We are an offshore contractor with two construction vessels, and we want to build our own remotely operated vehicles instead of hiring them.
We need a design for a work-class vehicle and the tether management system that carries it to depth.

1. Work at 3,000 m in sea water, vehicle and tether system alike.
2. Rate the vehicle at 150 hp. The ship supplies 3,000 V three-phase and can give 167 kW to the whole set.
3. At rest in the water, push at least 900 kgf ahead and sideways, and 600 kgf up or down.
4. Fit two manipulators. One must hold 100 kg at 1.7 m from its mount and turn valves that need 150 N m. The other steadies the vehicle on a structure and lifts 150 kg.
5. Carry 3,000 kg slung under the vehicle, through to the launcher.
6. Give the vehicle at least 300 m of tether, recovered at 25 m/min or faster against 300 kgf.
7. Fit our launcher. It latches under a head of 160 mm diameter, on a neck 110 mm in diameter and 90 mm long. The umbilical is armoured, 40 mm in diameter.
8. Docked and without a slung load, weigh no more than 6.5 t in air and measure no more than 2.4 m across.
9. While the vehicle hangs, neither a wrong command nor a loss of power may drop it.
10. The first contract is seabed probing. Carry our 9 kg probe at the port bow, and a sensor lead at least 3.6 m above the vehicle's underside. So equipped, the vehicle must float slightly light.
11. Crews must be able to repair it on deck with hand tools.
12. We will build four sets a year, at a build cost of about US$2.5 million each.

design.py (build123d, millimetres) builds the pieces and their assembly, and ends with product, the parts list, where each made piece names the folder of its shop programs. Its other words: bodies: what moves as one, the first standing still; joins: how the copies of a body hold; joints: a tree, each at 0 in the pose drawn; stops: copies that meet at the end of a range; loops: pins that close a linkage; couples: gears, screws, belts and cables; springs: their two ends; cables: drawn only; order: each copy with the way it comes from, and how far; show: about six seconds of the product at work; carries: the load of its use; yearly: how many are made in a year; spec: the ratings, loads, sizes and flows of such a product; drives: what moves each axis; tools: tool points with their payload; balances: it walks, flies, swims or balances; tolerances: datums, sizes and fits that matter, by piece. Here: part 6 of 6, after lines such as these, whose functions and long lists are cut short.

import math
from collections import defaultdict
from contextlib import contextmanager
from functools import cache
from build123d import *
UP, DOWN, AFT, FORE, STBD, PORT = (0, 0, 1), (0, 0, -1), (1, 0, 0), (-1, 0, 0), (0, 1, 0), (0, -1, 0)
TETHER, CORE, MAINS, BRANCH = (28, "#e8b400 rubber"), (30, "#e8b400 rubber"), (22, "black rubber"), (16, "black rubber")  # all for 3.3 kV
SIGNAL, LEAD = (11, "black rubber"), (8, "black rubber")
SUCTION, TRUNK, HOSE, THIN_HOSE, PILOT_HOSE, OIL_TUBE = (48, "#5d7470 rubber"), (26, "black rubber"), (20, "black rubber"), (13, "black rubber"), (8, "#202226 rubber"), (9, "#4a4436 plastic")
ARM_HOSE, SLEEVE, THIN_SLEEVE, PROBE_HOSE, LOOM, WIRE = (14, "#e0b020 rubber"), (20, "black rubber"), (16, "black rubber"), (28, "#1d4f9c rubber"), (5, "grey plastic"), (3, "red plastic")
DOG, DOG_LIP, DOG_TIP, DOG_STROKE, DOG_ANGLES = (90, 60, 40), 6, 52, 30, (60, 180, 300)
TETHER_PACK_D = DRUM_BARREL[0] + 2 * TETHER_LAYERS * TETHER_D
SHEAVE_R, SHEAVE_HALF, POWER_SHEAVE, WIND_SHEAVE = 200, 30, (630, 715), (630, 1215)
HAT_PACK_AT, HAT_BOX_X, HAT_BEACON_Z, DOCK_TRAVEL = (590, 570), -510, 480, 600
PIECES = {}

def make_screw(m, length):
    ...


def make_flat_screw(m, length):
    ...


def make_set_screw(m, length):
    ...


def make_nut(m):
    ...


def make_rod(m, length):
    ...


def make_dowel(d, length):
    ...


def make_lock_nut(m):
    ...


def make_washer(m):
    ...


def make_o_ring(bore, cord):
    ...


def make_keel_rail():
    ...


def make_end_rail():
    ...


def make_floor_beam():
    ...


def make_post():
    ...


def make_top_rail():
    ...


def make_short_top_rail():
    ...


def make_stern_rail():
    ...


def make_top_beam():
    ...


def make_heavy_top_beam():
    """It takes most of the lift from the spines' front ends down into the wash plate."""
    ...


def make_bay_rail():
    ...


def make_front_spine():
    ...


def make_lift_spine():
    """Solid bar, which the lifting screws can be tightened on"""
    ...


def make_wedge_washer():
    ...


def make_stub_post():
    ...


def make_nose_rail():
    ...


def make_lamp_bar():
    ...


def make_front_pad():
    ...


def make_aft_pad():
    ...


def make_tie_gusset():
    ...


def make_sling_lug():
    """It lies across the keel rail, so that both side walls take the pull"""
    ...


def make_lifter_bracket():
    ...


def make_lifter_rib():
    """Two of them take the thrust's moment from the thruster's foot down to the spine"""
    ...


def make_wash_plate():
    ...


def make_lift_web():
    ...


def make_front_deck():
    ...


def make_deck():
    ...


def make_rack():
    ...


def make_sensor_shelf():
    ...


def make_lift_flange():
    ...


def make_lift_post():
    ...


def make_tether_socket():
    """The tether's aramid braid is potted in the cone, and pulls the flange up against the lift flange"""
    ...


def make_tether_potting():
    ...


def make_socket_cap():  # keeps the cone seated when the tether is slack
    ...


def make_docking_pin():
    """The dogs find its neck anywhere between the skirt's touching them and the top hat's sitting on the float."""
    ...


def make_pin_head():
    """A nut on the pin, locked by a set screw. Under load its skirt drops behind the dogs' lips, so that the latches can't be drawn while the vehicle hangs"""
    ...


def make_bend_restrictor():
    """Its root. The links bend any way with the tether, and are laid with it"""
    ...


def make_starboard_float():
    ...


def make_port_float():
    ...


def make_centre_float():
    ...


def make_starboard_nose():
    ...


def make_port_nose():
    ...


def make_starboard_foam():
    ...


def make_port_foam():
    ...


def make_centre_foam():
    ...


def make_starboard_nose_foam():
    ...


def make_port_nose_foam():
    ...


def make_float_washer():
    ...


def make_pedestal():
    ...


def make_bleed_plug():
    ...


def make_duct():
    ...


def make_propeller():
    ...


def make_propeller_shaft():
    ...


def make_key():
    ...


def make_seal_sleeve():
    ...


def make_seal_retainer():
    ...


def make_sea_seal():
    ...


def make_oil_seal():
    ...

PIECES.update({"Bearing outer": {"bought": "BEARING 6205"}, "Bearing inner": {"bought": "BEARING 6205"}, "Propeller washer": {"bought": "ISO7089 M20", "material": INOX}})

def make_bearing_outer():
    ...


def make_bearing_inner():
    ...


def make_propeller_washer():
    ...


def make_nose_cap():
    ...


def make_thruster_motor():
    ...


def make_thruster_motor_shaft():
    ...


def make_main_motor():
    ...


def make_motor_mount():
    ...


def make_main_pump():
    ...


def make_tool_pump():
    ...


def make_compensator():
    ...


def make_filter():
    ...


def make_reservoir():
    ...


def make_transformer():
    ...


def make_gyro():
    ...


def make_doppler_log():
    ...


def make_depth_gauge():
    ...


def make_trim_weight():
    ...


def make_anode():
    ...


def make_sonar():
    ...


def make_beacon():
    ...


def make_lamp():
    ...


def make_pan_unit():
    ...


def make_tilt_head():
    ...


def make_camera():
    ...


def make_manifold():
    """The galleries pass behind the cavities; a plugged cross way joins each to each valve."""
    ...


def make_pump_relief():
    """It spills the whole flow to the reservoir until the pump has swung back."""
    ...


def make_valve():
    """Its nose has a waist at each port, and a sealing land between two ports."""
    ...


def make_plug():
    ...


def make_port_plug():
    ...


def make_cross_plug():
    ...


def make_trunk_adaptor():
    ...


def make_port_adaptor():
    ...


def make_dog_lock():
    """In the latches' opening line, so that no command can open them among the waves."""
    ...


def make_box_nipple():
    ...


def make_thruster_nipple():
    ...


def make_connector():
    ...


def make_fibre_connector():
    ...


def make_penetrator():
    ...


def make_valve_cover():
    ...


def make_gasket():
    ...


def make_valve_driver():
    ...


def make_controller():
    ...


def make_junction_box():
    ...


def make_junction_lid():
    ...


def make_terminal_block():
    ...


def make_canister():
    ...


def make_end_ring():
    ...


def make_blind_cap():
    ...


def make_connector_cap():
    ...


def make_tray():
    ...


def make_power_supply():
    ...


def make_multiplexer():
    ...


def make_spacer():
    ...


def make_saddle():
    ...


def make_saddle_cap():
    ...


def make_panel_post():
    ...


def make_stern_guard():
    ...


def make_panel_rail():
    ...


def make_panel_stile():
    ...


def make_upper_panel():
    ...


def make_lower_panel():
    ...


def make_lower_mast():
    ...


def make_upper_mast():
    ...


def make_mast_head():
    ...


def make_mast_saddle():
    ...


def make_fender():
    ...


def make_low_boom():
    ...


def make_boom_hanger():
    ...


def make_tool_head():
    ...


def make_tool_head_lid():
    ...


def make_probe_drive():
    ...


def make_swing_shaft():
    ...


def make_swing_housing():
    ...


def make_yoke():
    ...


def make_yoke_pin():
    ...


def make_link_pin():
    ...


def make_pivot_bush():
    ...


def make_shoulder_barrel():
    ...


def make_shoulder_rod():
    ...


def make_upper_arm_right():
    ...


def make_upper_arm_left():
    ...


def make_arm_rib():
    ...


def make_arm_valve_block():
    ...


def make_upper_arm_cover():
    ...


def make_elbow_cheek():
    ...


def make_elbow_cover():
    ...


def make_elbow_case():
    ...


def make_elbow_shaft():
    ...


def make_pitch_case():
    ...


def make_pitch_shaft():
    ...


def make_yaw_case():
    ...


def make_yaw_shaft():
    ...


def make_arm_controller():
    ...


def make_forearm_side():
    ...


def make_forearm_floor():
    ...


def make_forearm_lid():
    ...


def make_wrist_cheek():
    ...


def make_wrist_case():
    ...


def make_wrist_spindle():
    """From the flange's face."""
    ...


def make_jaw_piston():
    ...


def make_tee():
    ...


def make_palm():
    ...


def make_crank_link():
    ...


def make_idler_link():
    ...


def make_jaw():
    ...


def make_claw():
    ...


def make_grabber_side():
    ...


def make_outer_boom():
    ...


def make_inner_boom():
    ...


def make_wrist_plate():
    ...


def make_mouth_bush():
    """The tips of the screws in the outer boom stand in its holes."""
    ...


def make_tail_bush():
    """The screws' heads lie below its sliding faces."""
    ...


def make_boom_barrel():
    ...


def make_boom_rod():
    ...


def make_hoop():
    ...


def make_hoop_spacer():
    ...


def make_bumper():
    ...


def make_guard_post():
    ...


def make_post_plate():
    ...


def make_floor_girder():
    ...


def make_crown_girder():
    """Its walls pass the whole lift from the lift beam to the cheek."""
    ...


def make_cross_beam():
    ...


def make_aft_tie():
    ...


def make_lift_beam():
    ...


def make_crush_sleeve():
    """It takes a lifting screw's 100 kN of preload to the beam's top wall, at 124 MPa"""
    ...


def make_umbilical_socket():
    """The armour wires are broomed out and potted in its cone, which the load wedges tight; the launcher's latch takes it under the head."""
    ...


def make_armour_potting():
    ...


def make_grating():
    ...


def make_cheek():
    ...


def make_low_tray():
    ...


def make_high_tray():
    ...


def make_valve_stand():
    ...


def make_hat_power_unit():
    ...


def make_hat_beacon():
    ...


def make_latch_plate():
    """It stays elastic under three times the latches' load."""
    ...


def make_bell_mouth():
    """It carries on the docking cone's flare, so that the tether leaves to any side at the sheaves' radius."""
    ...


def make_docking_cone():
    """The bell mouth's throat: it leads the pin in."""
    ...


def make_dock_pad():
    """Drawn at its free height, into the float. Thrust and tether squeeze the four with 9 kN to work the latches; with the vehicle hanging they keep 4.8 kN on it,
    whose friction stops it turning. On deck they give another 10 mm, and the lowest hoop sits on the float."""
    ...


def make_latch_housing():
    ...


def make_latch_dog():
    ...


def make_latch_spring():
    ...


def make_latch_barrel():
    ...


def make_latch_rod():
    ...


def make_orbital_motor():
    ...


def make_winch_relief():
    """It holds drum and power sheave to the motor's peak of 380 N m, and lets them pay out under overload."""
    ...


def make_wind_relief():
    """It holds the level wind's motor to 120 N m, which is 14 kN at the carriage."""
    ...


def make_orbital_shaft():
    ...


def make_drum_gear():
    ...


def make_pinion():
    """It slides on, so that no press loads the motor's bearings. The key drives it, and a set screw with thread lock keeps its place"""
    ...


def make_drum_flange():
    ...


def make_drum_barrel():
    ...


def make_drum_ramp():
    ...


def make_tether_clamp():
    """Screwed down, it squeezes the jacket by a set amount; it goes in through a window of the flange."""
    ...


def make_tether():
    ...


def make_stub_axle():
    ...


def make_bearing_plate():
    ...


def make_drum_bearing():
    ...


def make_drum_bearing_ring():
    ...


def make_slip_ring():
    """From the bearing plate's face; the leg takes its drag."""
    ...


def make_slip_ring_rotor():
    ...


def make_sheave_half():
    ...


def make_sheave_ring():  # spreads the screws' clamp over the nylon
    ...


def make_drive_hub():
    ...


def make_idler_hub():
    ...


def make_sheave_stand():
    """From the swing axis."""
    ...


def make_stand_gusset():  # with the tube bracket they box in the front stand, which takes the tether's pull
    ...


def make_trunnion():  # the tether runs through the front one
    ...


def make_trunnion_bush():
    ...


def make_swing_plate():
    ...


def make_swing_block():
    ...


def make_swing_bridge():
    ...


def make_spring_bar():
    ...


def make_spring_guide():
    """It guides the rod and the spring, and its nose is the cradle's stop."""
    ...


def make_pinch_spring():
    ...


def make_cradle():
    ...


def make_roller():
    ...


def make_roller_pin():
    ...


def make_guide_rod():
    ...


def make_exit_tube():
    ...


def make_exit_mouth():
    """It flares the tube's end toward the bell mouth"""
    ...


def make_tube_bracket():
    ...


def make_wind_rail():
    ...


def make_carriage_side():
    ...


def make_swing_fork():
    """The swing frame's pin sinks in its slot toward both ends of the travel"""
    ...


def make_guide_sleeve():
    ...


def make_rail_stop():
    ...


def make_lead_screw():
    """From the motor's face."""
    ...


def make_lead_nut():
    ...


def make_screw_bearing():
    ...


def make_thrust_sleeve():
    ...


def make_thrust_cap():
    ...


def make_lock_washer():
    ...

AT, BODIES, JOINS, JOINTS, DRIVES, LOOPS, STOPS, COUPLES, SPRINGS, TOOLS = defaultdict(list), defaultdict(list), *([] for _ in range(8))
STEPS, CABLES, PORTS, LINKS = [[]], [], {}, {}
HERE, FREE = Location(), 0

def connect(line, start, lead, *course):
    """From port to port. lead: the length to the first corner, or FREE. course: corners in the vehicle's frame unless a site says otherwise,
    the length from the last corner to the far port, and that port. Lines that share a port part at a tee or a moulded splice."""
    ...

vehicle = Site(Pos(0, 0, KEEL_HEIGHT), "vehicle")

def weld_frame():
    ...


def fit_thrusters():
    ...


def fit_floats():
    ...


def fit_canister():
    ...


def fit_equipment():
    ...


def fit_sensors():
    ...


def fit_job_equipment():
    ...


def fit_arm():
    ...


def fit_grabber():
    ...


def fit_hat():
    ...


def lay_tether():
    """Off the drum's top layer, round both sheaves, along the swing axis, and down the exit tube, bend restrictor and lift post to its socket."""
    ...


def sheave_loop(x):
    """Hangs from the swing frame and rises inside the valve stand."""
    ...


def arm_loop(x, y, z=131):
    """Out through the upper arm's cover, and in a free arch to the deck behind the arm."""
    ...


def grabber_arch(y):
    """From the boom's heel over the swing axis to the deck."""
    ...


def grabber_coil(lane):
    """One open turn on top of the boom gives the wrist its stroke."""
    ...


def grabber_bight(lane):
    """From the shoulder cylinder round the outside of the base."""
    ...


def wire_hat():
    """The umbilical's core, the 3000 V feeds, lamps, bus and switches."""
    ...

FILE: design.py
def pipe_hat():
    """Pump, motors, latch cylinders and compensation."""
    connect(HOSE, "Hat power unit-1 P", 85, hat, (-670, -215, 565), (-450, -435, 225), (295, -450, 215), (425, -495, 215), (425, -495, 845), 75, "hat pack P")
    connect(HOSE, "Hat power unit-1 T", 75, hat, (-640, -320, 570), (-585, -315, 375), (-470, -455, 240), (125, -440, 245), (400, -495, 395), (405, -490, 865), 90, "hat pack T")
    connect(THIN_HOSE, "power sheave A", FREE, *sheave_loop(470), (320, -480, 680), 35, "hat pack A3")
    connect(THIN_HOSE, "power sheave B", FREE, *sheave_loop(500), (495, -500, 705), (395, -590, 715), 35, "hat pack B3")
    connect(THIN_HOSE, "hat pack A1", 105, hat, (390, -495, 800), (510, -490, 1400), 55, "lead screw A")
    connect(THIN_HOSE, "hat pack B1", 60, hat, (445, -490, 750), (515, -485, 845), (500, -475, 1420), 50, "lead screw B")
    connect(THIN_HOSE, "hat pack A2", 15, hat, (420, -545, 610), (395, -450, 220), (310, 0, 220), (410, 490, 220), (410, 490, 1105), 50, "pinion A")
    connect(THIN_HOSE, "hat pack B2", 55, hat, (445, -495, 450), (440, -515, 270), (355, -415, 165), (355, 430, 170), (395, 485, 250), (380, 495, 1130), 65, "pinion B")
    connect(PILOT_HOSE, "hat pack A5", 35, hat, (385, -460, 230), (335, -290, 230), 30, "latch 3 open")
    connect(PILOT_HOSE, "latch 3 open", 40, 40, "latch 2 open")
    connect(PILOT_HOSE, "latch 2 open", 40, 40, "latch 1 open")
    connect(PILOT_HOSE, "hat pack B5", 35, hat, (455, -495, 240), (385, -490, 215), (355, -275, 230), 30, "latch 3 shut")
    connect(PILOT_HOSE, "latch 3 shut", 50, hat, (-65, -115, 135), 50, "latch 2 shut")
    connect(PILOT_HOSE, "latch 2 shut", 40, hat, (-120, 95, 150), 40, "latch 1 shut")
    connect(OIL_TUBE, "Compensator-1 oil", 35, hat, (-870, 15, 530), (-870, 15, 1500), 40, "Transformer-1 oil")
    connect(OIL_TUBE, "Transformer-1 oil", 35, hat, (-630, -50, 1475), 40, "hat box oil")
    connect(OIL_TUBE, "Compensator-1 oil", 25, hat, (-615, 455, 535), (-250, 455, 860), (-140, 495, 975), 50, "slip ring oil")
    connect(OIL_TUBE, "Compensator-1 oil", 30, hat, (-610, 330, 530), (-560, 300, 195), (-560, -485, 165), (460, -485, 165), (490, -525, 745), 45, "hat pack oil")


def wire_power():
    """The tether's core to the termination box, and on to motor, transformer and canister."""
    connect(MAINS, "tether core", 180, (45, 0, 970), (40, 405, 970), (65, 405, 475), (70, 460, 205), (345, 455, 205), 80, "termination box 1")
    connect(MAINS, "termination box 2", 85, (100, 480, 210), (110, 445, 405), 90, "Main motor power")
    connect(BRANCH, "termination box 3", 30, (405, 500, 130), (815, 500, 130), (815, -250, 125), (815, -230, 405), 60, "Transformer-2 in")
    connect(BRANCH, "Transformer-2 out", 155, (1045, 205, 505), (1055, 205, 855), (1045, 695, 1175), 60, "canister 1")
    connect(SIGNAL, "termination box signal", 40, (110, 410, 485), (675, 410, 980), (675, 680, 1080), 40, "canister 2")


def wire_signals():
    """Valve packs, lamps, sensors, and the leads of mast and probe."""
    connect(PROBE_HOSE, "Probe drive-1 plug", 120, (-1480, -800, 430, 500), (-1150, -800, 640, 170), (-1010, -745, 170, 100), (-940, -690, 130), (-690, -680, 195), (-690, -470, 475), 155, "Depth gauge-1 plug")
    connect(SIGNAL, "canister 3", 70, (770, 630, 940), 110, "starboard pack plug")
    connect(SIGNAL, "starboard pack plug", 45, (705, 375, 765), (705, -445, 810), (555, -450, 710), (135, -450, 710), 40, "port pack plug")
    connect(SIGNAL, "port pack plug", 40, (135, -450, 750), (610, -450, 470), 40, "tool pack plug")
    connect(SIGNAL, "canister 6", 75, (665, 525, 1060), (65, 525, 1060), (65, 115, 970), (10, -15, 880), (-30, -80, 980), (-555, -75, 995), (-1005, 0, 1365), (-1005, 0, 1525), (-1165, 10, 1525), 60, "Sonar-1 plug")
    connect(SIGNAL, "Sonar-1 plug", 40, (-1230, -205, 1495), 150, "Pan unit plug")
    connect(SIGNAL, "canister 5", 45, (1010, 675, 1195), (1080, 670, 1005), 15, "Lamp-8")
    connect(SIGNAL, "Lamp-8", 65, (1400, -50, 985), 50, "Lamp-5")
    connect(SIGNAL, "canister 5", 60, (785, 635, 1185), (675, 510, 1060), (105, 510, 1060), (90, 305, 1060), (40, 300, 880), (-20, 200, 870), (-60, 145, 985), (-795, 135, 950), (-795, 150, 1070), 385, "Lamp-6")
    connect(SIGNAL, "Lamp-6", 40, 45, "Lamp-7")
    connect(SIGNAL, "Lamp-6", 45, (-1295, 345, 1230), (-1295, 240, 1345), (-1295, -240, 1345), (-1295, -345, 1230), 45, "Lamp-3")
    connect(SIGNAL, "Lamp-3", 40, 45, "Lamp-4")
    connect(SIGNAL, "mast head", 2100, (-1462, -735, 1860, 60), (-1460, -655, 1480), (-1460, -180, 1480), (-1235, -125, 1480), 45, "Sonar-1 plug")
    connect(LEAD, "canister 4", 80, (780, 490, 1020), (740, 445, 650), 45, "Reservoir-1 level")
    connect(LEAD, "Reservoir-1 level", 70, (1195, 315, 300), 30, "Doppler log-1 plug")
    connect(LEAD, "Doppler log-1 plug", 20, 50, "Gyro-1 plug")
    connect(LEAD, "canister 4", 80, (785, 480, 970), (745, 440, 695), (725, 30, 695), 270, "Main motor sensors")
    connect(LEAD, "Main motor sensors", 30, (370, -115, 555), 55, "Depth gauge-1 plug")


def pipe_pumps():
    """Reservoir, pumps, filters and packs, and back."""
    connect(SUCTION, "Reservoir-1 suction 1", 60, 60, "Main pump suction")
    connect(SUCTION, "Reservoir-1 suction 2", 210, (790, 85, 250), (770, -645, 160), (365, -645, 135), (270, -655, 240), (60, -650, 475), (-40, -330, 350), 140, "Tool pump suction")
    connect(TRUNK, "Main pump P1", 120, (-30, 205, 480), (-30, 210, 110), 20, "Filter-1 in")
    connect(TRUNK, "Filter-1 out", 100, (-750, 180, 140), (-745, -195, 135), (60, -175, 135), (60, -405, 135), (670, -405, 605), 95, "port pack P")
    connect(TRUNK, "port pack T", 85, (700, -315, 760), (700, 430, 705), 50, "Reservoir-1 return 1")
    connect(TRUNK, "Main pump P2", 110, (710, 50, 610), (125, 190, 490), (0, 220, 435), (0, 170, 215), (-445, 280, 120), 95, "Filter-2 in")
    connect(TRUNK, "Filter-2 out", 95, (-755, 670, 135), (5, 630, 135), (40, 450, 135), 135, "starboard pack P")
    connect(TRUNK, "starboard pack T", 105, (65, 455, 545), (645, 455, 630), 220, "Reservoir-1 return 2")
    connect(HOSE, "Tool pump P1", 75, (-440, 80, 585), (-440, 80, 135), (-480, 440, 135), 85, "Filter-3 in")
    connect(HOSE, "Filter-3 out", 105, (-655, 280, 230), (-210, 100, 230), (10, -430, 100), 160, "tool pack P")
    connect(HOSE, "tool pack T", 75, (100, -385, 515), (750, -415, 700), (750, 370, 700), (920, 370, 635), 55, "Reservoir-1 return 3")
    connect(TRUNK, "Main pump relief", 100, 97, "Reservoir-1 return 1")
    connect(HOSE, "Tool pump relief", 140, (-150, -515, 440), (40, -515, 490), 60, "tool pack T")


def pipe_thrusters():
    connect(HOSE, "port pack A4", 80, (225, -405, 965), (50, -405, 875), (-80, -105, 975), (-780, -65, 975), 75, "front port thruster A")
    connect(HOSE, "port pack B4", 100, (215, -400, 990), (35, -360, 845), (-105, -125, 980), (-800, -90, 945), 95, "front port thruster B")
    connect(HOSE, "starboard pack A2", 115, (-15, 280, 895), (-15, 125, 975), (-880, 115, 945), 60, "front starboard thruster A")
    connect(HOSE, "starboard pack B2", 115, (175, 405, 990), (115, 400, 935), (-10, 275, 865), (-10, 105, 960), (-890, 90, 955), 35, "front starboard thruster B")
    connect(HOSE, "port pack A1", 45, (660, -290, 1090), (1295, -255, 1090), 85, "aft port thruster A")
    connect(HOSE, "port pack B1", 170, (540, -270, 1055), (695, -265, 1085), (1335, -225, 1090), 80, "aft port thruster B")
    connect(HOSE, "starboard pack A5", 50, (710, 245, 1120), (1000, 245, 975), (1445, 200, 975), 70, "aft starboard thruster A")
    connect(HOSE, "starboard pack B5", 110, (625, 365, 1055), (725, 365, 1105), (1080, 350, 960), (1405, 100, 945), 100, "aft starboard thruster B")
    connect(HOSE, "port pack A3", 75, (295, -410, 975), (-35, -355, 815), (-40, -280, 1085), 95, "port lifter A")
    connect(HOSE, "port pack B3", 195, (110, -485, 1040), (-5, -225, 855), (-110, -190, 955), 235, "port lifter B")
    connect(HOSE, "starboard pack A3", 75, (295, 420, 975), (0, 345, 860), (-10, 260, 975), 120, "starboard lifter A")
    connect(HOSE, "starboard pack B3", 110, (280, 385, 980), (85, 380, 820), 125, "starboard lifter B")
    connect(HOSE, "port pack A2", 170, (520, -275, 1055), (715, -180, 1095), 115, "aft lifter A")
    connect(HOSE, "port pack B2", 170, (495, -265, 1055), (715, -150, 1090), 115, "aft lifter B")


def pipe_drains():
    """Case drains and compensation."""
    connect(THIN_HOSE, "Main pump drain", 30, 30, "Reservoir-1 drain 2")
    connect(THIN_HOSE, "Tool pump drain", 135, (695, -190, 280), (695, 45, 270), 185, "Reservoir-1 drain 2")
    connect(THIN_HOSE, "front port thruster drain", 60, (-890, -225, 940), (-505, -265, 945), 160, "port lifter drain")
    connect(THIN_HOSE, "port lifter drain", 50, (-390, -335, 1250), (-90, -335, 1250), 145, "starboard lifter drain")
    connect(THIN_HOSE, "front starboard thruster drain", 40, (-190, 335, 1235), 50, "starboard lifter drain")
    connect(THIN_HOSE, "starboard lifter drain", 140, (-5, 430, 855), (0, 410, 350), (695, 410, 350), 105, "Reservoir-1 drain 1")
    connect(THIN_HOSE, "aft lifter drain", 75, 45, "aft port thruster drain")
    connect(THIN_HOSE, "aft port thruster drain", 50, 440, "Reservoir-1 drain 3")
    connect(THIN_HOSE, "aft starboard thruster drain", 60, 50, "Reservoir-1 drain 3")
    connect(OIL_TUBE, "Compensator-2 oil", 35, (-595, -670, 490), (45, -670, 490), (45, -670, 710), (575, -540, 710), 35, "port pack oil")
    connect(OIL_TUBE, "Compensator-2 oil", 40, (-580, -665, 480), (70, -665, 480), 20, "tool pack oil")
    connect(OIL_TUBE, "Compensator-3 oil", 30, (-550, -325, 505), (-520, -200, 585), (-520, -185, 980), (0, -150, 980), (0, 265, 800), 50, "starboard pack oil")
    connect(OIL_TUBE, "Compensator-5 oil", 35, (1000, -55, 520), 150, "Main motor oil")
    connect(OIL_TUBE, "Compensator-6 oil", 35, 140, "Transformer-2 oil")
    connect(OIL_TUBE, "Transformer-2 oil", 35, (865, -240, 380), (810, -240, 130), (735, 445, 130), (735, 445, 555), (430, 445, 555), 35, "termination box oil")
    connect(OIL_TUBE, "Compensator-4 oil", 45, (1065, -235, 565), 30, "aft port thruster oil")
    connect(OIL_TUBE, "aft port thruster oil", 25, (1380, 280, 670), 70, "aft starboard thruster oil")
    connect(OIL_TUBE, "aft port thruster oil", 20, (1215, -105, 855), (1095, -30, 1155), 45, "aft lifter oil")
    connect(OIL_TUBE, "Compensator-4 oil", 50, (745, -465, 510), (185, -455, 510), (-25, -455, 485), (0, -455, 850), (-80, -455, 1200), (-375, -455, 1210), 40, "port lifter oil")
    connect(OIL_TUBE, "port lifter oil", 125, (-490, -160, 1380), (-90, -160, 1380), 125, "starboard lifter oil")
    connect(OIL_TUBE, "port lifter oil", 155, (-530, -430, 965), (-535, -265, 965), (-815, -270, 915), 50, "front port thruster oil")
    connect(OIL_TUBE, "front port thruster oil", 75, (-840, -230, 670), 25, "front starboard thruster oil")


def supply_arm():
    connect(ARM_HOSE, "arm P", 65, *arm_loop(255, -20, 170), 190, "Filter-3 out")
    connect(ARM_HOSE, "arm T", 65, *arm_loop(255, 20), (-815, 635, 130), (-725, 655, 170), (-80, 665, 145), (35, 660, 505), (65, 570, 640), 100, "starboard pack T")
    connect(SIGNAL, "arm plug", 70, *arm_loop(250, 0), (-1015, 470, 130), (-790, 575, 130), (-785, 670, 180), (-50, 680, 140), (-20, 665, 840), (60, 520, 955), (70, 520, 1060), (665, 675, 1060), 50, "canister 7")
    connect(OIL_TUBE, "arm oil", 48, *arm_loop(272, 0, 165), (-775, 530, 130), (-760, -315, 130), (-600, -315, 130), (-600, -315, 490), 35, "Compensator-3 oil")


def supply_grabber():
    connect(PILOT_HOSE, "grabber swing A", 430, (-640, -650, 160), (-110, -635, 130), (270, -430, 130), 15, "tool pack A1")
    connect(PILOT_HOSE, "grabber swing B", 105, (-950, -655, 155), (-110, -645, 125), (245, -465, 130), 55, "tool pack B1")
    connect(PILOT_HOSE, "grabber shoulder B", 86, *grabber_bight(0), (-890, -650, 130), (-595, -655, 130), (-175, -625, 115), (195, -465, 140), 195, "tool pack B2")
    connect(LEAD, "grabber shoulder sensor", 98, *grabber_bight(1), (-1005, -670, 145), (-1005, -560, 125), 15, "grabber swing sensor")
    connect(PILOT_HOSE, "grabber shoulder A", 110, *grabber_bight(2), (-890, -665, 160), (285, -665, 155), 20, "tool pack A2")
    connect(PILOT_HOSE, "grabber boom A", 80, *grabber_arch(-10), (-735, -625, 130), (-625, -650, 185), (-180, -615, 120), (125, -495, 145), 215, "tool pack A3")
    connect(PILOT_HOSE, "grabber boom B", 80, *grabber_arch(10), (-970, -550, 150), (-920, -530, 135), (-490, -465, 125), (-490, -300, 125), (-35, -300, 125), (-35, -450, 125), 215, "tool pack B3")
    connect(PILOT_HOSE, "grabber jaw A", 75, *grabber_coil(0), (-675, -615, 130), (-625, -665, 420), (470, -640, 415), (470, -635, 325), 35, "tool pack A5")
    connect(PILOT_HOSE, "grabber roll A", 40, *grabber_coil(1), (-875, -565, 145), (-680, -330, 135), (-45, -275, 135), (-55, -445, 140), (415, -445, 270), 25, "tool pack A4")
    connect(LEAD, "grabber roll sensor", 40, *grabber_coil(2), (-1030, -555, 130), 75, "grabber swing sensor")
    connect(PILOT_HOSE, "grabber roll B", 40, *grabber_coil(3), (-665, -665, 170), (-115, -625, 140), (120, -520, 140), 185, "tool pack B4")
    connect(PILOT_HOSE, "grabber jaw B", 75, *grabber_coil(4), (-665, -670, 180), (-115, -640, 145), (145, -495, 155), 220, "tool pack B5")
    connect(LEAD, "grabber swing sensor", 85, (-1040, -555, 130), (-670, -625, 130), (-600, -675, 425), (595, -635, 425), 35, "tool pack plug")


BODIES["vehicle"] = []
hat, swing_frame, carriage, open_latches = fit_hat()
with vehicle.group("vehicle", DOWN, aside=open_latches):
    weld_frame()
    fit_equipment()
    fit_canister()
    thrusters = fit_thrusters()
    fit_sensors()
    fit_arm()
    fit_grabber()
    fit_floats()
    fit_job_equipment()
lay_tether()
wire_hat()
pipe_hat()
wire_power()
wire_signals()
pipe_pumps()
pipe_thrusters()
pipe_drains()
supply_arm()
supply_grabber()

LATCHES, JAWS = ("latch 1", "latch 2", "latch 3"), ("arm jaw", "grabber jaw")
SHEAVE_TURN, DRUM_TURN = round(math.degrees(DOCK_TRAVEL / SHEAVE_R)), round(math.degrees(2 * DOCK_TRAVEL / TETHER_PACK_D))
AT_WORK = {"top hat": DOCK_TRAVEL, "drum": DRUM_TURN, "level wind": 50, "power sheave": SHEAVE_TURN, "wind sheave": SHEAVE_TURN, "camera pan": 25, "camera tilt": 35,
           "arm swing": 15, "arm shoulder": -40, "arm elbow": 85, "arm pitch": -45, "arm yaw": -15, "grabber swing": 42, "grabber shoulder": 20, "grabber boom": 160}
SHOW = [
    {"light": True, "seconds": 0.2},
    {"move": {**dict.fromkeys(LATCHES, DOG_STROKE), **dict.fromkeys(JAWS, 8)}, "seconds": 1},
    {"move": {**AT_WORK, **dict.fromkeys(thrusters, 1440)}, "seconds": 2},
    {"move": {**dict.fromkeys(JAWS, -4), "grabber roll": 60, **dict.fromkeys(thrusters, 1800)}, "seconds": 1.2},
    {"move": {"arm roll": 180, **dict.fromkeys(thrusters, 2160)}, "seconds": 0.9},
    {"move": dict.fromkeys([*AT_WORK, *JAWS, "arm roll", "grabber roll", *thrusters], 0), "seconds": 2},
    {"move": dict.fromkeys(LATCHES, 0), "seconds": 1},
]

# Where dowels are tight in two made pieces, these are lined up and screwed tight, and the holes reamed H7 in one pass.
REAMED_TOGETHER = [["Drum flange", "Drum gear"], ["Elbow cheek", "Upper arm left"], ["Elbow cheek", "Upper arm right"]]

if __name__ == "__main__":
    assembly = Compound(children=[
        *[place * make_hoop() for place in AT["Hoop"]],  # Hoop
        *[place * make_hoop_spacer() for place in AT["Hoop spacer"]],  # Hoop spacer
        *[place * make_floor_girder() for place in AT["Floor girder"]],  # Floor girder
        AT["Aft tie"][0] * make_aft_tie(),  # Aft tie-1
        *[place * make_cross_beam() for place in AT["Cross beam"]],  # Cross beam
        AT["Latch plate"][0] * make_latch_plate(),  # Latch plate-1
        AT["Low tray"][0] * make_low_tray(),  # Low tray-1
        *[place * make_sheave_stand() for place in AT["Sheave stand"]],  # Sheave stand
        *[place * make_stand_gusset() for place in AT["Stand gusset"]],  # Stand gusset
        AT["Tube bracket"][0] * make_tube_bracket(),  # Tube bracket-1
        AT["Exit tube"][0] * make_exit_tube(),  # Exit tube-1
        AT["Exit mouth"][0] * make_exit_mouth(),  # Exit mouth-1
        AT["Valve stand"][0] * make_valve_stand(),  # Valve stand-1
        *[place * make_cheek() for place in AT["Cheek"]],  # Cheek
        *[place * make_bumper() for place in AT["Bumper"]],  # Bumper
        *[place * make_crown_girder() for place in AT["Crown girder"]],  # Crown girder
        AT["Lift beam"][0] * make_lift_beam(),  # Lift beam-1
        *[place * make_crush_sleeve() for place in AT["Crush sleeve"]],  # Crush sleeve
        AT["High tray"][0] * make_high_tray(),  # High tray-1
        *[place * make_anode() for place in AT["Anode"]],  # Anode
        *[place * make_screw(12, 35) for place in AT["Screw M12x35"]],  # Screw M12x35
        AT["Bell mouth"][0] * make_bell_mouth(),  # Bell mouth-1
        AT["Docking cone"][0] * make_docking_cone(),  # Docking cone-1
        *[place * make_screw(12, 70) for place in AT["Screw M12x70"]],  # Screw M12x70
        *[place * make_screw(12, 55) for place in AT["Screw M12x55"]],  # Screw M12x55
        *[place * make_dock_pad() for place in AT["Dock pad"]],  # Dock pad
        AT["Umbilical socket"][0] * make_umbilical_socket(),  # Umbilical socket-1
        AT["Armour potting"][0] * make_armour_potting(),  # Armour potting-1
        *[place * make_wedge_washer() for place in AT["Wedge washer"]],  # Wedge washer
        *[place * make_screw(20, 200) for place in AT["Screw M20x200"]],  # Screw M20x200
        *[place * make_latch_housing() for place in AT["Latch housing"]],  # Latch housing
        *[place * make_latch_spring() for place in AT["Latch spring"]],  # Latch spring
        *[place * make_latch_dog() for place in AT["Latch dog"]],  # Latch dog
        *[place * make_latch_barrel() for place in AT["Latch barrel"]],  # Latch barrel
        *[place * make_latch_rod() for place in AT["Latch rod"]],  # Latch rod
        *[place * make_screw(8, 25) for place in AT["Screw M8x25"]],  # Screw M8x25
        *[place * make_screw(12, 80) for place in AT["Screw M12x80"]],  # Screw M12x80
        *[place * make_swing_plate() for place in AT["Swing plate"]],  # Swing plate
        *[place * make_swing_block() for place in AT["Swing block"]],  # Swing block
        AT["Swing bridge"][0] * make_swing_bridge(),  # Swing bridge-1
        AT["Spring bar"][0] * make_spring_bar(),  # Spring bar-1
        *[place * make_trunnion_bush() for place in AT["Trunnion bush"]],  # Trunnion bush
        AT["Dowel 20x50"][0] * make_dowel(20, 50),  # Dowel 20x50-1
        *[place * make_spring_guide() for place in AT["Spring guide"]],  # Spring guide
        *[place * make_pinch_spring() for place in AT["Pinch spring"]],  # Pinch spring
        AT["Cradle"][0] * make_cradle(),  # Cradle-1
        *[place * make_roller() for place in AT["Roller"]],  # Roller
        *[place * make_roller_pin() for place in AT["Roller pin"]],  # Roller pin
        *[place * make_washer(16) for place in AT["Washer M16"]],  # Washer M16
        *[place * make_guide_rod() for place in AT["Guide rod"]],  # Guide rod
        AT["Drive hub"][0] * make_drive_hub(),  # Drive hub-1
        *[place * make_dowel(16, 70) for place in AT["Dowel 16x70"]],  # Dowel 16x70
        *[place * make_sheave_half() for place in AT["Sheave half"]],  # Sheave half
        *[place * make_sheave_ring() for place in AT["Sheave ring"]],  # Sheave ring
        *[place * make_screw(8, 80) for place in AT["Screw M8x80"]],  # Screw M8x80
        *[place * make_orbital_motor() for place in AT["Orbital motor"]],  # Orbital motor
        *[place * make_orbital_shaft() for place in AT["Orbital shaft"]],  # Orbital shaft
        *[place * make_screw(10, 30) for place in AT["Screw M10x30"]],  # Screw M10x30
        *[place * make_winch_relief() for place in AT["Winch relief"]],  # Winch relief
        *[place * make_screw(8, 45) for place in AT["Screw M8x45"]],  # Screw M8x45
        AT["Idler hub"][0] * make_idler_hub(),  # Idler hub-1
        *[place * make_link_pin() for place in AT["Link pin"]],  # Link pin
        *[place * make_lock_nut(16) for place in AT["Lock nut M16"]],  # Lock nut M16
        *[place * make_trunnion() for place in AT["Trunnion"]],  # Trunnion
        *[place * make_screw(8, 35) for place in AT["Screw M8x35"]],  # Screw M8x35
        AT["Lead screw"][0] * make_lead_screw(),  # Lead screw-1
        AT["Lead nut"][0] * make_lead_nut(),  # Lead nut-1
        *[place * make_carriage_side() for place in AT["Carriage side"]],  # Carriage side
        *[place * make_guide_sleeve() for place in AT["Guide sleeve"]],  # Guide sleeve
        AT["Thrust sleeve"][0] * make_thrust_sleeve(),  # Thrust sleeve-1
        AT["Swing fork"][0] * make_swing_fork(),  # Swing fork-1
        *[place * make_screw(10, 35) for place in AT["Screw M10x35"]],  # Screw M10x35
        *[place * make_wind_rail() for place in AT["Wind rail"]],  # Wind rail
        *[place * make_rail_stop() for place in AT["Rail stop"]],  # Rail stop

        AT["Screw bearing"][0] * make_screw_bearing(),  # Screw bearing-1
        AT["Thrust cap"][0] * make_thrust_cap(),  # Thrust cap-1
        AT["Lock washer"][0] * make_lock_washer(),  # Lock washer-1
        *[place * make_screw(16, 40) for place in AT["Screw M16x40"]],  # Screw M16x40
        AT["Wind relief"][0] * make_wind_relief(),  # Wind relief-1
        AT["Pinion"][0] * make_pinion(),  # Pinion-1
        AT["Set screw M8x14"][0] * make_set_screw(8, 14),  # Set screw M8x14-1
        *[place * make_drum_flange() for place in AT["Drum flange"]],  # Drum flange
        AT["Drum ramp"][0] * make_drum_ramp(),  # Drum ramp-1
        AT["Drum barrel"][0] * make_drum_barrel(),  # Drum barrel-1
        *[place * make_tether_clamp() for place in AT["Tether clamp"]],  # Tether clamp
        AT["Tether"][0] * make_tether(),  # Tether-1
        *[place * make_drum_gear() for place in AT["Drum gear"]],  # Drum gear
        *[place * make_dowel(10, 55) for place in AT["Dowel 10x55"]],  # Dowel 10x55
        *[place * make_stub_axle() for place in AT["Stub axle"]],  # Stub axle
        *[place * make_bearing_plate() for place in AT["Bearing plate"]],  # Bearing plate
        *[place * make_drum_bearing() for place in AT["Drum bearing"]],  # Drum bearing
        *[place * make_drum_bearing_ring() for place in AT["Drum bearing ring"]],  # Drum bearing ring
        AT["Slip ring"][0] * make_slip_ring(),  # Slip ring-1
        AT["Slip ring rotor"][0] * make_slip_ring_rotor(),  # Slip ring rotor-1
        *[place * make_screw(16, 35) for place in AT["Screw M16x35"]],  # Screw M16x35
        AT["Hat power unit"][0] * make_hat_power_unit(),  # Hat power unit-1
        *[place * make_screw(10, 25) for place in AT["Screw M10x25"]],  # Screw M10x25
        *[place * make_compensator() for place in AT["Compensator"]],  # Compensator
        *[place * make_junction_box() for place in AT["Junction box"]],  # Junction box
        *[place * make_terminal_block() for place in AT["Terminal block"]],  # Terminal block
        *[place * make_screw(5, 16) for place in AT["Screw M5x16"]],  # Screw M5x16
        *[place * make_penetrator() for place in AT["Penetrator"]],  # Penetrator
        *[place * make_connector() for place in AT["Connector"]],  # Connector
        *[place * make_box_nipple() for place in AT["Box nipple"]],  # Box nipple
        *[place * make_gasket() for place in AT["Gasket"]],  # Gasket
        *[place * make_junction_lid() for place in AT["Junction lid"]],  # Junction lid
        *[place * make_screw(6, 20) for place in AT["Screw M6x20"]],  # Screw M6x20
        *[place * make_screw(10, 95) for place in AT["Screw M10x95"]],  # Screw M10x95
        *[place * make_transformer() for place in AT["Transformer"]],  # Transformer
        *[place * make_lamp() for place in AT["Lamp"]],  # Lamp
        *[place * make_manifold() for place in AT["Manifold"]],  # Manifold
        *[place * make_valve() for place in AT["Valve"]],  # Valve
        *[place * make_plug() for place in AT["Plug"]],  # Plug
        *[place * make_cross_plug() for place in AT["Cross plug"]],  # Cross plug
        *[place * make_trunk_adaptor() for place in AT["Trunk adaptor"]],  # Trunk adaptor
        *[place * make_port_adaptor() for place in AT["Port adaptor"]],  # Port adaptor
        AT["Dog lock"][0] * make_dog_lock(),  # Dog lock-1
        *[place * make_port_plug() for place in AT["Port plug"]],  # Port plug
        *[place * make_valve_driver() for place in AT["Valve driver"]],  # Valve driver
        *[place * make_screw(3, 8) for place in AT["Screw M3x8"]],  # Screw M3x8
        *[place * make_valve_cover() for place in AT["Valve cover"]],  # Valve cover
        *[place * make_screw(6, 90) for place in AT["Screw M6x90"]],  # Screw M6x90
        *[place * make_screw(10, 120) for place in AT["Screw M10x120"]],  # Screw M10x120
        *[place * make_guard_post() for place in AT["Guard post"]],  # Guard post
        *[place * make_post_plate() for place in AT["Post plate"]],  # Post plate
        *[place * make_screw(10, 90) for place in AT["Screw M10x90"]],  # Screw M10x90
        *[place * make_nut(10) for place in AT["Nut M10"]],  # Nut M10
        *[place * make_screw(10, 100) for place in AT["Screw M10x100"]],  # Screw M10x100
        AT["Hat beacon"][0] * make_hat_beacon(),  # Hat beacon-1
        *[place * make_screw(10, 20) for place in AT["Screw M10x20"]],  # Screw M10x20
        *[place * make_grating() for place in AT["Grating"]],  # Grating
        *[place * make_screw(10, 16) for place in AT["Screw M10x16"]],  # Screw M10x16
        *[place * make_keel_rail() for place in AT["Keel rail"]],  # Keel rail
        *[place * make_end_rail() for place in AT["End rail"]],  # End rail
        *[place * make_floor_beam() for place in AT["Floor beam"]],  # Floor beam
        *[place * make_post() for place in AT["Post"]],  # Post
        *[place * make_sling_lug() for place in AT["Sling lug"]],  # Sling lug
        AT["Deck"][0] * make_deck(),  # Deck-1
        AT["Front deck"][0] * make_front_deck(),  # Front deck-1
        AT["Stub post"][0] * make_stub_post(),  # Stub post-1
        *[place * make_bay_rail() for place in AT["Bay rail"]],  # Bay rail
        AT["Wash plate"][0] * make_wash_plate(),  # Wash plate-1
        AT["Lift web"][0] * make_lift_web(),  # Lift web-1
        *[place * make_rack() for place in AT["Rack"]],  # Rack
        *[place * make_top_rail() for place in AT["Top rail"]],  # Top rail
        *[place * make_short_top_rail() for place in AT["Short top rail"]],  # Short top rail
        *[place * make_top_beam() for place in AT["Top beam"]],  # Top beam
        AT["Heavy top beam"][0] * make_heavy_top_beam(),  # Heavy top beam-1
        AT["Stern rail"][0] * make_stern_rail(),  # Stern rail-1
        *[place * make_front_spine() for place in AT["Front spine"]],  # Front spine
        *[place * make_lift_spine() for place in AT["Lift spine"]],  # Lift spine
        *[place * make_front_pad() for place in AT["Front pad"]],  # Front pad
        *[place * make_aft_pad() for place in AT["Aft pad"]],  # Aft pad
        *[place * make_tie_gusset() for place in AT["Tie gusset"]],  # Tie gusset
        *[place * make_lifter_bracket() for place in AT["Lifter bracket"]],  # Lifter bracket
        *[place * make_lifter_rib() for place in AT["Lifter rib"]],  # Lifter rib
        *[place * make_nose_rail() for place in AT["Nose rail"]],  # Nose rail
        AT["Lamp bar"][0] * make_lamp_bar(),  # Lamp bar-1
        AT["Sensor shelf"][0] * make_sensor_shelf(),  # Sensor shelf-1
        *[place * make_saddle() for place in AT["Saddle"]],  # Saddle
        AT["Lift flange"][0] * make_lift_flange(),  # Lift flange-1
        AT["Lift post"][0] * make_lift_post(),  # Lift post-1
        AT["Docking pin"][0] * make_docking_pin(),  # Docking pin-1
        AT["Pin head"][0] * make_pin_head(),  # Pin head-1
        AT["Set screw M8x30"][0] * make_set_screw(8, 30),  # Set screw M8x30-1
        *[place * make_screw(20, 100) for place in AT["Screw M20x100"]],  # Screw M20x100
        AT["Tether socket"][0] * make_tether_socket(),  # Tether socket-1
        AT["Tether potting"][0] * make_tether_potting(),  # Tether potting-1
        AT["Socket cap"][0] * make_socket_cap(),  # Socket cap-1
        *[place * make_screw(10, 40) for place in AT["Screw M10x40"]],  # Screw M10x40
        AT["Bend restrictor"][0] * make_bend_restrictor(),  # Bend restrictor-1
        *[place * make_motor_mount() for place in AT["Motor mount"]],  # Motor mount
        AT["Main motor"][0] * make_main_motor(),  # Main motor-1
        AT["Main pump"][0] * make_main_pump(),  # Main pump-1
        *[place * make_screw(16, 45) for place in AT["Screw M16x45"]],  # Screw M16x45
        AT["Tool pump"][0] * make_tool_pump(),  # Tool pump-1
        *[place * make_pump_relief() for place in AT["Pump relief"]],  # Pump relief
        *[place * make_screw(12, 40) for place in AT["Screw M12x40"]],  # Screw M12x40
        *[place * make_screw(12, 120) for place in AT["Screw M12x120"]],  # Screw M12x120
        *[place * make_nut(12) for place in AT["Nut M12"]],  # Nut M12
        *[place * make_filter() for place in AT["Filter"]],  # Filter
        AT["Reservoir"][0] * make_reservoir(),  # Reservoir-1
        AT["Gyro"][0] * make_gyro(),  # Gyro-1
        AT["Doppler log"][0] * make_doppler_log(),  # Doppler log-1
        AT["Depth gauge"][0] * make_depth_gauge(),  # Depth gauge-1
        AT["Trim weight"][0] * make_trim_weight(),  # Trim weight-1
        *[place * make_fibre_connector() for place in AT["Fibre connector"]],  # Fibre connector
        AT["Canister"][0] * make_canister(),  # Canister-1
        *[place * make_end_ring() for place in AT["End ring"]],  # End ring
        AT["Blind cap"][0] * make_blind_cap(),  # Blind cap-1
        *[place * make_o_ring(192, 5) for place in AT["O ring 192x5"]],  # O ring 192x5
        AT["Connector cap"][0] * make_connector_cap(),  # Connector cap-1
        AT["Tray"][0] * make_tray(),  # Tray-1
        *[place * make_screw(8, 16) for place in AT["Screw M8x16"]],  # Screw M8x16
        AT["Power supply"][0] * make_power_supply(),  # Power supply-1
        *[place * make_screw(4, 8) for place in AT["Screw M4x8"]],  # Screw M4x8
        AT["Multiplexer"][0] * make_multiplexer(),  # Multiplexer-1
        *[place * make_spacer() for place in AT["Spacer"]],  # Spacer
        AT["Controller"][0] * make_controller(),  # Controller-1
        *[place * make_screw(3, 12) for place in AT["Screw M3x12"]],  # Screw M3x12
        *[place * make_screw(8, 55) for place in AT["Screw M8x55"]],  # Screw M8x55
        *[place * make_saddle_cap() for place in AT["Saddle cap"]],  # Saddle cap
        *[place * make_screw(10, 60) for place in AT["Screw M10x60"]],  # Screw M10x60
        *[place * make_pedestal() for place in AT["Pedestal"]],  # Pedestal
        *[place * make_bearing_outer() for place in AT["Bearing outer"]],  # Bearing outer
        *[place * make_bearing_inner() for place in AT["Bearing inner"]],  # Bearing inner
        *[place * make_propeller_shaft() for place in AT["Propeller shaft"]],  # Propeller shaft
        *[place * make_o_ring(25, 1.5) for place in AT["O ring 25x1.5"]],  # O ring 25x1.5
        *[place * make_seal_sleeve() for place in AT["Seal sleeve"]],  # Seal sleeve
        *[place * make_o_ring(52, 2) for place in AT["O ring 52x2"]],  # O ring 52x2
        *[place * make_seal_retainer() for place in AT["Seal retainer"]],  # Seal retainer
        *[place * make_sea_seal() for place in AT["Sea seal"]],  # Sea seal
        *[place * make_oil_seal() for place in AT["Oil seal"]],  # Oil seal
        *[place * make_screw(6, 30) for place in AT["Screw M6x30"]],  # Screw M6x30
        *[place * make_key() for place in AT["Key"]],  # Key
        *[place * make_propeller() for place in AT["Propeller"]],  # Propeller
        *[place * make_propeller_washer() for place in AT["Propeller washer"]],  # Propeller washer
        *[place * make_nut(20) for place in AT["Nut M20"]],  # Nut M20
        *[place * make_nose_cap() for place in AT["Nose cap"]],  # Nose cap
        *[place * make_bleed_plug() for place in AT["Bleed plug"]],  # Bleed plug
        *[place * make_thruster_nipple() for place in AT["Thruster nipple"]],  # Thruster nipple
        *[place * make_o_ring(60, 2) for place in AT["O ring 60x2"]],  # O ring 60x2
        *[place * make_thruster_motor() for place in AT["Thruster motor"]],  # Thruster motor
        *[place * make_thruster_motor_shaft() for place in AT["Thruster motor shaft"]],  # Thruster motor shaft
        *[place * make_screw(8, 30) for place in AT["Screw M8x30"]],  # Screw M8x30
        *[place * make_duct() for place in AT["Duct"]],  # Duct
        AT["Sonar"][0] * make_sonar(),  # Sonar-1
        *[place * make_beacon() for place in AT["Beacon"]],  # Beacon
        AT["Pan unit"][0] * make_pan_unit(),  # Pan unit-1
        AT["Tilt head"][0] * make_tilt_head(),  # Tilt head-1
        AT["Camera"][0] * make_camera(),  # Camera-1
        *[place * make_swing_shaft() for place in AT["Swing shaft"]],  # Swing shaft
        *[place * make_swing_housing() for place in AT["Swing housing"]],  # Swing housing
        *[place * make_yoke() for place in AT["Yoke"]],  # Yoke
        *[place * make_dowel(16, 32) for place in AT["Dowel 16x32"]],  # Dowel 16x32
        *[place * make_screw(12, 30) for place in AT["Screw M12x30"]],  # Screw M12x30
        AT["Upper arm right"][0] * make_upper_arm_right(),  # Upper arm right-1
        *[place * make_arm_rib() for place in AT["Arm rib"]],  # Arm rib
        AT["Arm valve block"][0] * make_arm_valve_block(),  # Arm valve block-1
        AT["Upper arm left"][0] * make_upper_arm_left(),  # Upper arm left-1
        *[place * make_pivot_bush() for place in AT["Pivot bush"]],  # Pivot bush
        *[place * make_screw(8, 20) for place in AT["Screw M8x20"]],  # Screw M8x20
        *[place * make_elbow_cheek() for place in AT["Elbow cheek"]],  # Elbow cheek
        *[place * make_dowel(12, 24) for place in AT["Dowel 12x24"]],  # Dowel 12x24
        *[place * make_screw(10, 45) for place in AT["Screw M10x45"]],  # Screw M10x45
        AT["Upper arm cover"][0] * make_upper_arm_cover(),  # Upper arm cover-1
        *[place * make_screw(6, 16) for place in AT["Screw M6x16"]],  # Screw M6x16
        *[place * make_yoke_pin() for place in AT["Yoke pin"]],  # Yoke pin
        *[place * make_shoulder_barrel() for place in AT["Shoulder barrel"]],  # Shoulder barrel
        *[place * make_shoulder_rod() for place in AT["Shoulder rod"]],  # Shoulder rod
        AT["Elbow case"][0] * make_elbow_case(),  # Elbow case-1
        AT["Elbow shaft"][0] * make_elbow_shaft(),  # Elbow shaft-1
        *[place * make_forearm_side() for place in AT["Forearm side"]],  # Forearm side
        AT["Pitch case"][0] * make_pitch_case(),  # Pitch case-1
        AT["Pitch shaft"][0] * make_pitch_shaft(),  # Pitch shaft-1
        *[place * make_flat_screw(10, 30) for place in AT["Flat screw M10x30"]],  # Flat screw M10x30
        AT["Forearm floor"][0] * make_forearm_floor(),  # Forearm floor-1
        AT["Arm controller"][0] * make_arm_controller(),  # Arm controller-1
        *[place * make_screw(5, 12) for place in AT["Screw M5x12"]],  # Screw M5x12
        AT["Forearm lid"][0] * make_forearm_lid(),  # Forearm lid-1
        *[place * make_dowel(12, 32) for place in AT["Dowel 12x32"]],  # Dowel 12x32
        *[place * make_elbow_cover() for place in AT["Elbow cover"]],  # Elbow cover
        *[place * make_wrist_cheek() for place in AT["Wrist cheek"]],  # Wrist cheek
        *[place * make_dowel(10, 32) for place in AT["Dowel 10x32"]],  # Dowel 10x32
        AT["Yaw case"][0] * make_yaw_case(),  # Yaw case-1
        AT["Yaw shaft"][0] * make_yaw_shaft(),  # Yaw shaft-1
        *[place * make_wrist_case() for place in AT["Wrist case"]],  # Wrist case
        *[place * make_wrist_spindle() for place in AT["Wrist spindle"]],  # Wrist spindle
        *[place * make_jaw_piston() for place in AT["Jaw piston"]],  # Jaw piston
        *[place * make_tee() for place in AT["Tee"]],  # Tee
        *[place * make_palm() for place in AT["Palm"]],  # Palm
        *[place * make_crank_link() for place in AT["Crank link"]],  # Crank link
        *[place * make_idler_link() for place in AT["Idler link"]],  # Idler link
        *[place * make_screw(8, 50) for place in AT["Screw M8x50"]],  # Screw M8x50
        *[place * make_jaw() for place in AT["Jaw"]],  # Jaw
        *[place * make_dowel(10, 40) for place in AT["Dowel 10x40"]],  # Dowel 10x40
        AT["Outer boom"][0] * make_outer_boom(),  # Outer boom-1
        *[place * make_grabber_side() for place in AT["Grabber side"]],  # Grabber side
        AT["Inner boom"][0] * make_inner_boom(),  # Inner boom-1
        AT["Wrist plate"][0] * make_wrist_plate(),  # Wrist plate-1
        AT["Boom barrel"][0] * make_boom_barrel(),  # Boom barrel-1
        AT["Boom rod"][0] * make_boom_rod(),  # Boom rod-1
        AT["Dowel 16x80"][0] * make_dowel(16, 80),  # Dowel 16x80-1
        AT["Mouth bush"][0] * make_mouth_bush(),  # Mouth bush-1
        AT["Tail bush"][0] * make_tail_bush(),  # Tail bush-1
        *[place * make_flat_screw(4, 8) for place in AT["Flat screw M4x8"]],  # Flat screw M4x8
        *[place * make_washer(8) for place in AT["Washer M8"]],  # Washer M8
        *[place * make_screw(8, 10) for place in AT["Screw M8x10"]],  # Screw M8x10
        AT["Dowel 16x120"][0] * make_dowel(16, 120),  # Dowel 16x120-1
        *[place * make_claw() for place in AT["Claw"]],  # Claw
        AT["Centre float"][0] * make_centre_float(),  # Centre float-1
        AT["Centre foam"][0] * make_centre_foam(),  # Centre foam-1
        AT["Port float"][0] * make_port_float(),  # Port float-1
        AT["Port foam"][0] * make_port_foam(),  # Port foam-1
        AT["Starboard float"][0] * make_starboard_float(),  # Starboard float-1
        AT["Starboard foam"][0] * make_starboard_foam(),  # Starboard foam-1
        AT["Port nose"][0] * make_port_nose(),  # Port nose-1
        AT["Port nose foam"][0] * make_port_nose_foam(),  # Port nose foam-1
        AT["Starboard nose"][0] * make_starboard_nose(),  # Starboard nose-1
        AT["Starboard nose foam"][0] * make_starboard_nose_foam(),  # Starboard nose foam-1
        *[place * make_rod(16, 1000) for place in AT["Rod M16x1000"]],  # Rod M16x1000
        *[place * make_rod(16, 780) for place in AT["Rod M16x780"]],  # Rod M16x780
        *[place * make_float_washer() for place in AT["Float washer"]],  # Float washer
        *[place * make_nut(16) for place in AT["Nut M16"]],  # Nut M16
        AT["Fender"][0] * make_fender(),  # Fender-1
        *[place * make_flat_screw(8, 30) for place in AT["Flat screw M8x30"]],  # Flat screw M8x30
        AT["Low boom"][0] * make_low_boom(),  # Low boom-1
        *[place * make_boom_hanger() for place in AT["Boom hanger"]],  # Boom hanger
        AT["Tool head"][0] * make_tool_head(),  # Tool head-1
        AT["Tool head lid"][0] * make_tool_head_lid(),  # Tool head lid-1
        AT["Probe drive"][0] * make_probe_drive(),  # Probe drive-1
        AT["Panel post"][0] * make_panel_post(),  # Panel post-1
        AT["Panel rail"][0] * make_panel_rail(),  # Panel rail-1
        AT["Panel stile"][0] * make_panel_stile(),  # Panel stile-1
        *[place * make_mast_saddle() for place in AT["Mast saddle"]],  # Mast saddle
        AT["Lower mast"][0] * make_lower_mast(),  # Lower mast-1
        *[place * make_screw(12, 180) for place in AT["Screw M12x180"]],  # Screw M12x180
        AT["Upper mast"][0] * make_upper_mast(),  # Upper mast-1
        *[place * make_screw(12, 100) for place in AT["Screw M12x100"]],  # Screw M12x100
        AT["Mast head"][0] * make_mast_head(),  # Mast head-1
        AT["Upper panel"][0] * make_upper_panel(),  # Upper panel-1
        AT["Lower panel"][0] * make_lower_panel(),  # Lower panel-1
        *[place * make_flat_screw(8, 25) for place in AT["Flat screw M8x25"]],  # Flat screw M8x25
        AT["Stern guard"][0] * make_stern_guard(),  # Stern guard-1
        *[place * make_screw(12, 140) for place in AT["Screw M12x140"]],  # Screw M12x140
    ])

product = {
    "name": "Work-class ROV with top-hat tether unit",
    "yearly": 4,
    "pieces": {name: entry for name, entry in PIECES.items() if AT.get(name)},
    "bodies": BODIES,
    "joins": JOINS,
    "joints": JOINTS,
    "drives": DRIVES,
    "loops": LOOPS,
    "stops": STOPS,
    "couples": COUPLES,
    "springs": SPRINGS,
    "tools": TOOLS,
    # Rails
    #   3000 V, 3 phases, 43 A from the ship: umbilical, hat box, slip ring, tether, termination box, each feed on a 3.3 kV connector of its own. The ship's contactors
    #     and stop button cut it, and with it every drive. It feeds the main motor (36 A), the hat's power unit (3.8 A) and both transformers (1.3 A each).
    #     Each of these cables has an earth core, on the stud of its box; the ship watches the insulation.
    #   230 V 28 A from the vehicle's transformer to canister connector 1. 24 V 60 A from the supply in the canister, fused at 20 A for each of connectors 3 to 7.
    #   24 V 20 A from the hat's transformer to its lamps (5 A) and valve pack (2.2 A). The hat's RS-485 pair comes down the umbilical and leaves the hat box by the signal connector.
    #   Oil: 220 bar 191 L/min from the main pump to both thruster packs; 205 bar 75 L/min from the tool pump to the tool pack and the arm; 200 bar 40 L/min in the hat, where spooling takes 24.
    #     A relief in each pump's outlet block opens to the tank line at 240 and 225 bar. The cases of the thruster motors and pumps drain to the reservoir.
    #     Cross-port reliefs on the hat's motors hold drum and power sheave to 175 bar, the level wind to 55.
    #   Compensators: 1 the hat's box, pack, transformer and slip ring; 2 port and tool packs; 3 starboard pack and arm; 4 thruster bearings; 5 main motor; 6 transformer and termination box.
    # Drivers and inputs: each valve driver switches five valves (2.2 A) and reads six switches or gauges; encoders and resolvers answer on RS-485. Leads run on from unit to unit
    #   connector 2: fibre from the termination box to the multiplexer
    #   connector 3: bus and 24 V (7 A) to the drivers of the port, starboard and tool packs; on from the tool pack to the grabber's three position sensors
    #   connector 4: gyro, log, depth gauge and the probe's load cell to the multiplexer's serial channels; oil level and the motor's heat and water sensors to the controller (1.5 A)
    #   connector 5: six lamps (15 A). Connector 6: video, sonar and mast lead to the multiplexer, camera servo to the controller (2.5 A)
    #   connector 7: 24 V (2 A) and a serial channel to the arm controller, which drives the seven servo valves and reads five resolvers and the shoulder's transducer
    #   port pack: 1 aft thruster, 2 aft lifter, 3 lifter, 4 front thruster. Starboard pack: 1 spare, 2 front thruster, 3 lifter, 4 spare, 5 aft thruster
    #   tool pack: 1 to 5 grabber swing, shoulder, boom, roll and jaw
    #   hat pack: 1 level wind, 2 drum and its brake release, 3 power sheave, 5 latches open, through the dog lock, and shut; the three encoders are on its bus and the six latch switches on its inputs
    "cables": CABLES,
    "order": STEPS[0],
    "show": SHOW,
    "balances": True,
    "tolerances": {"together": REAMED_TOGETHER},
    "carries": [{"on": ["Sling lug-1", "Sling lug-2", "Sling lug-3", "Sling lug-4"], "newtons": 30000}],
    "spec": {"grams": 5830000, "volts": 3000, "watts": 167000},
}
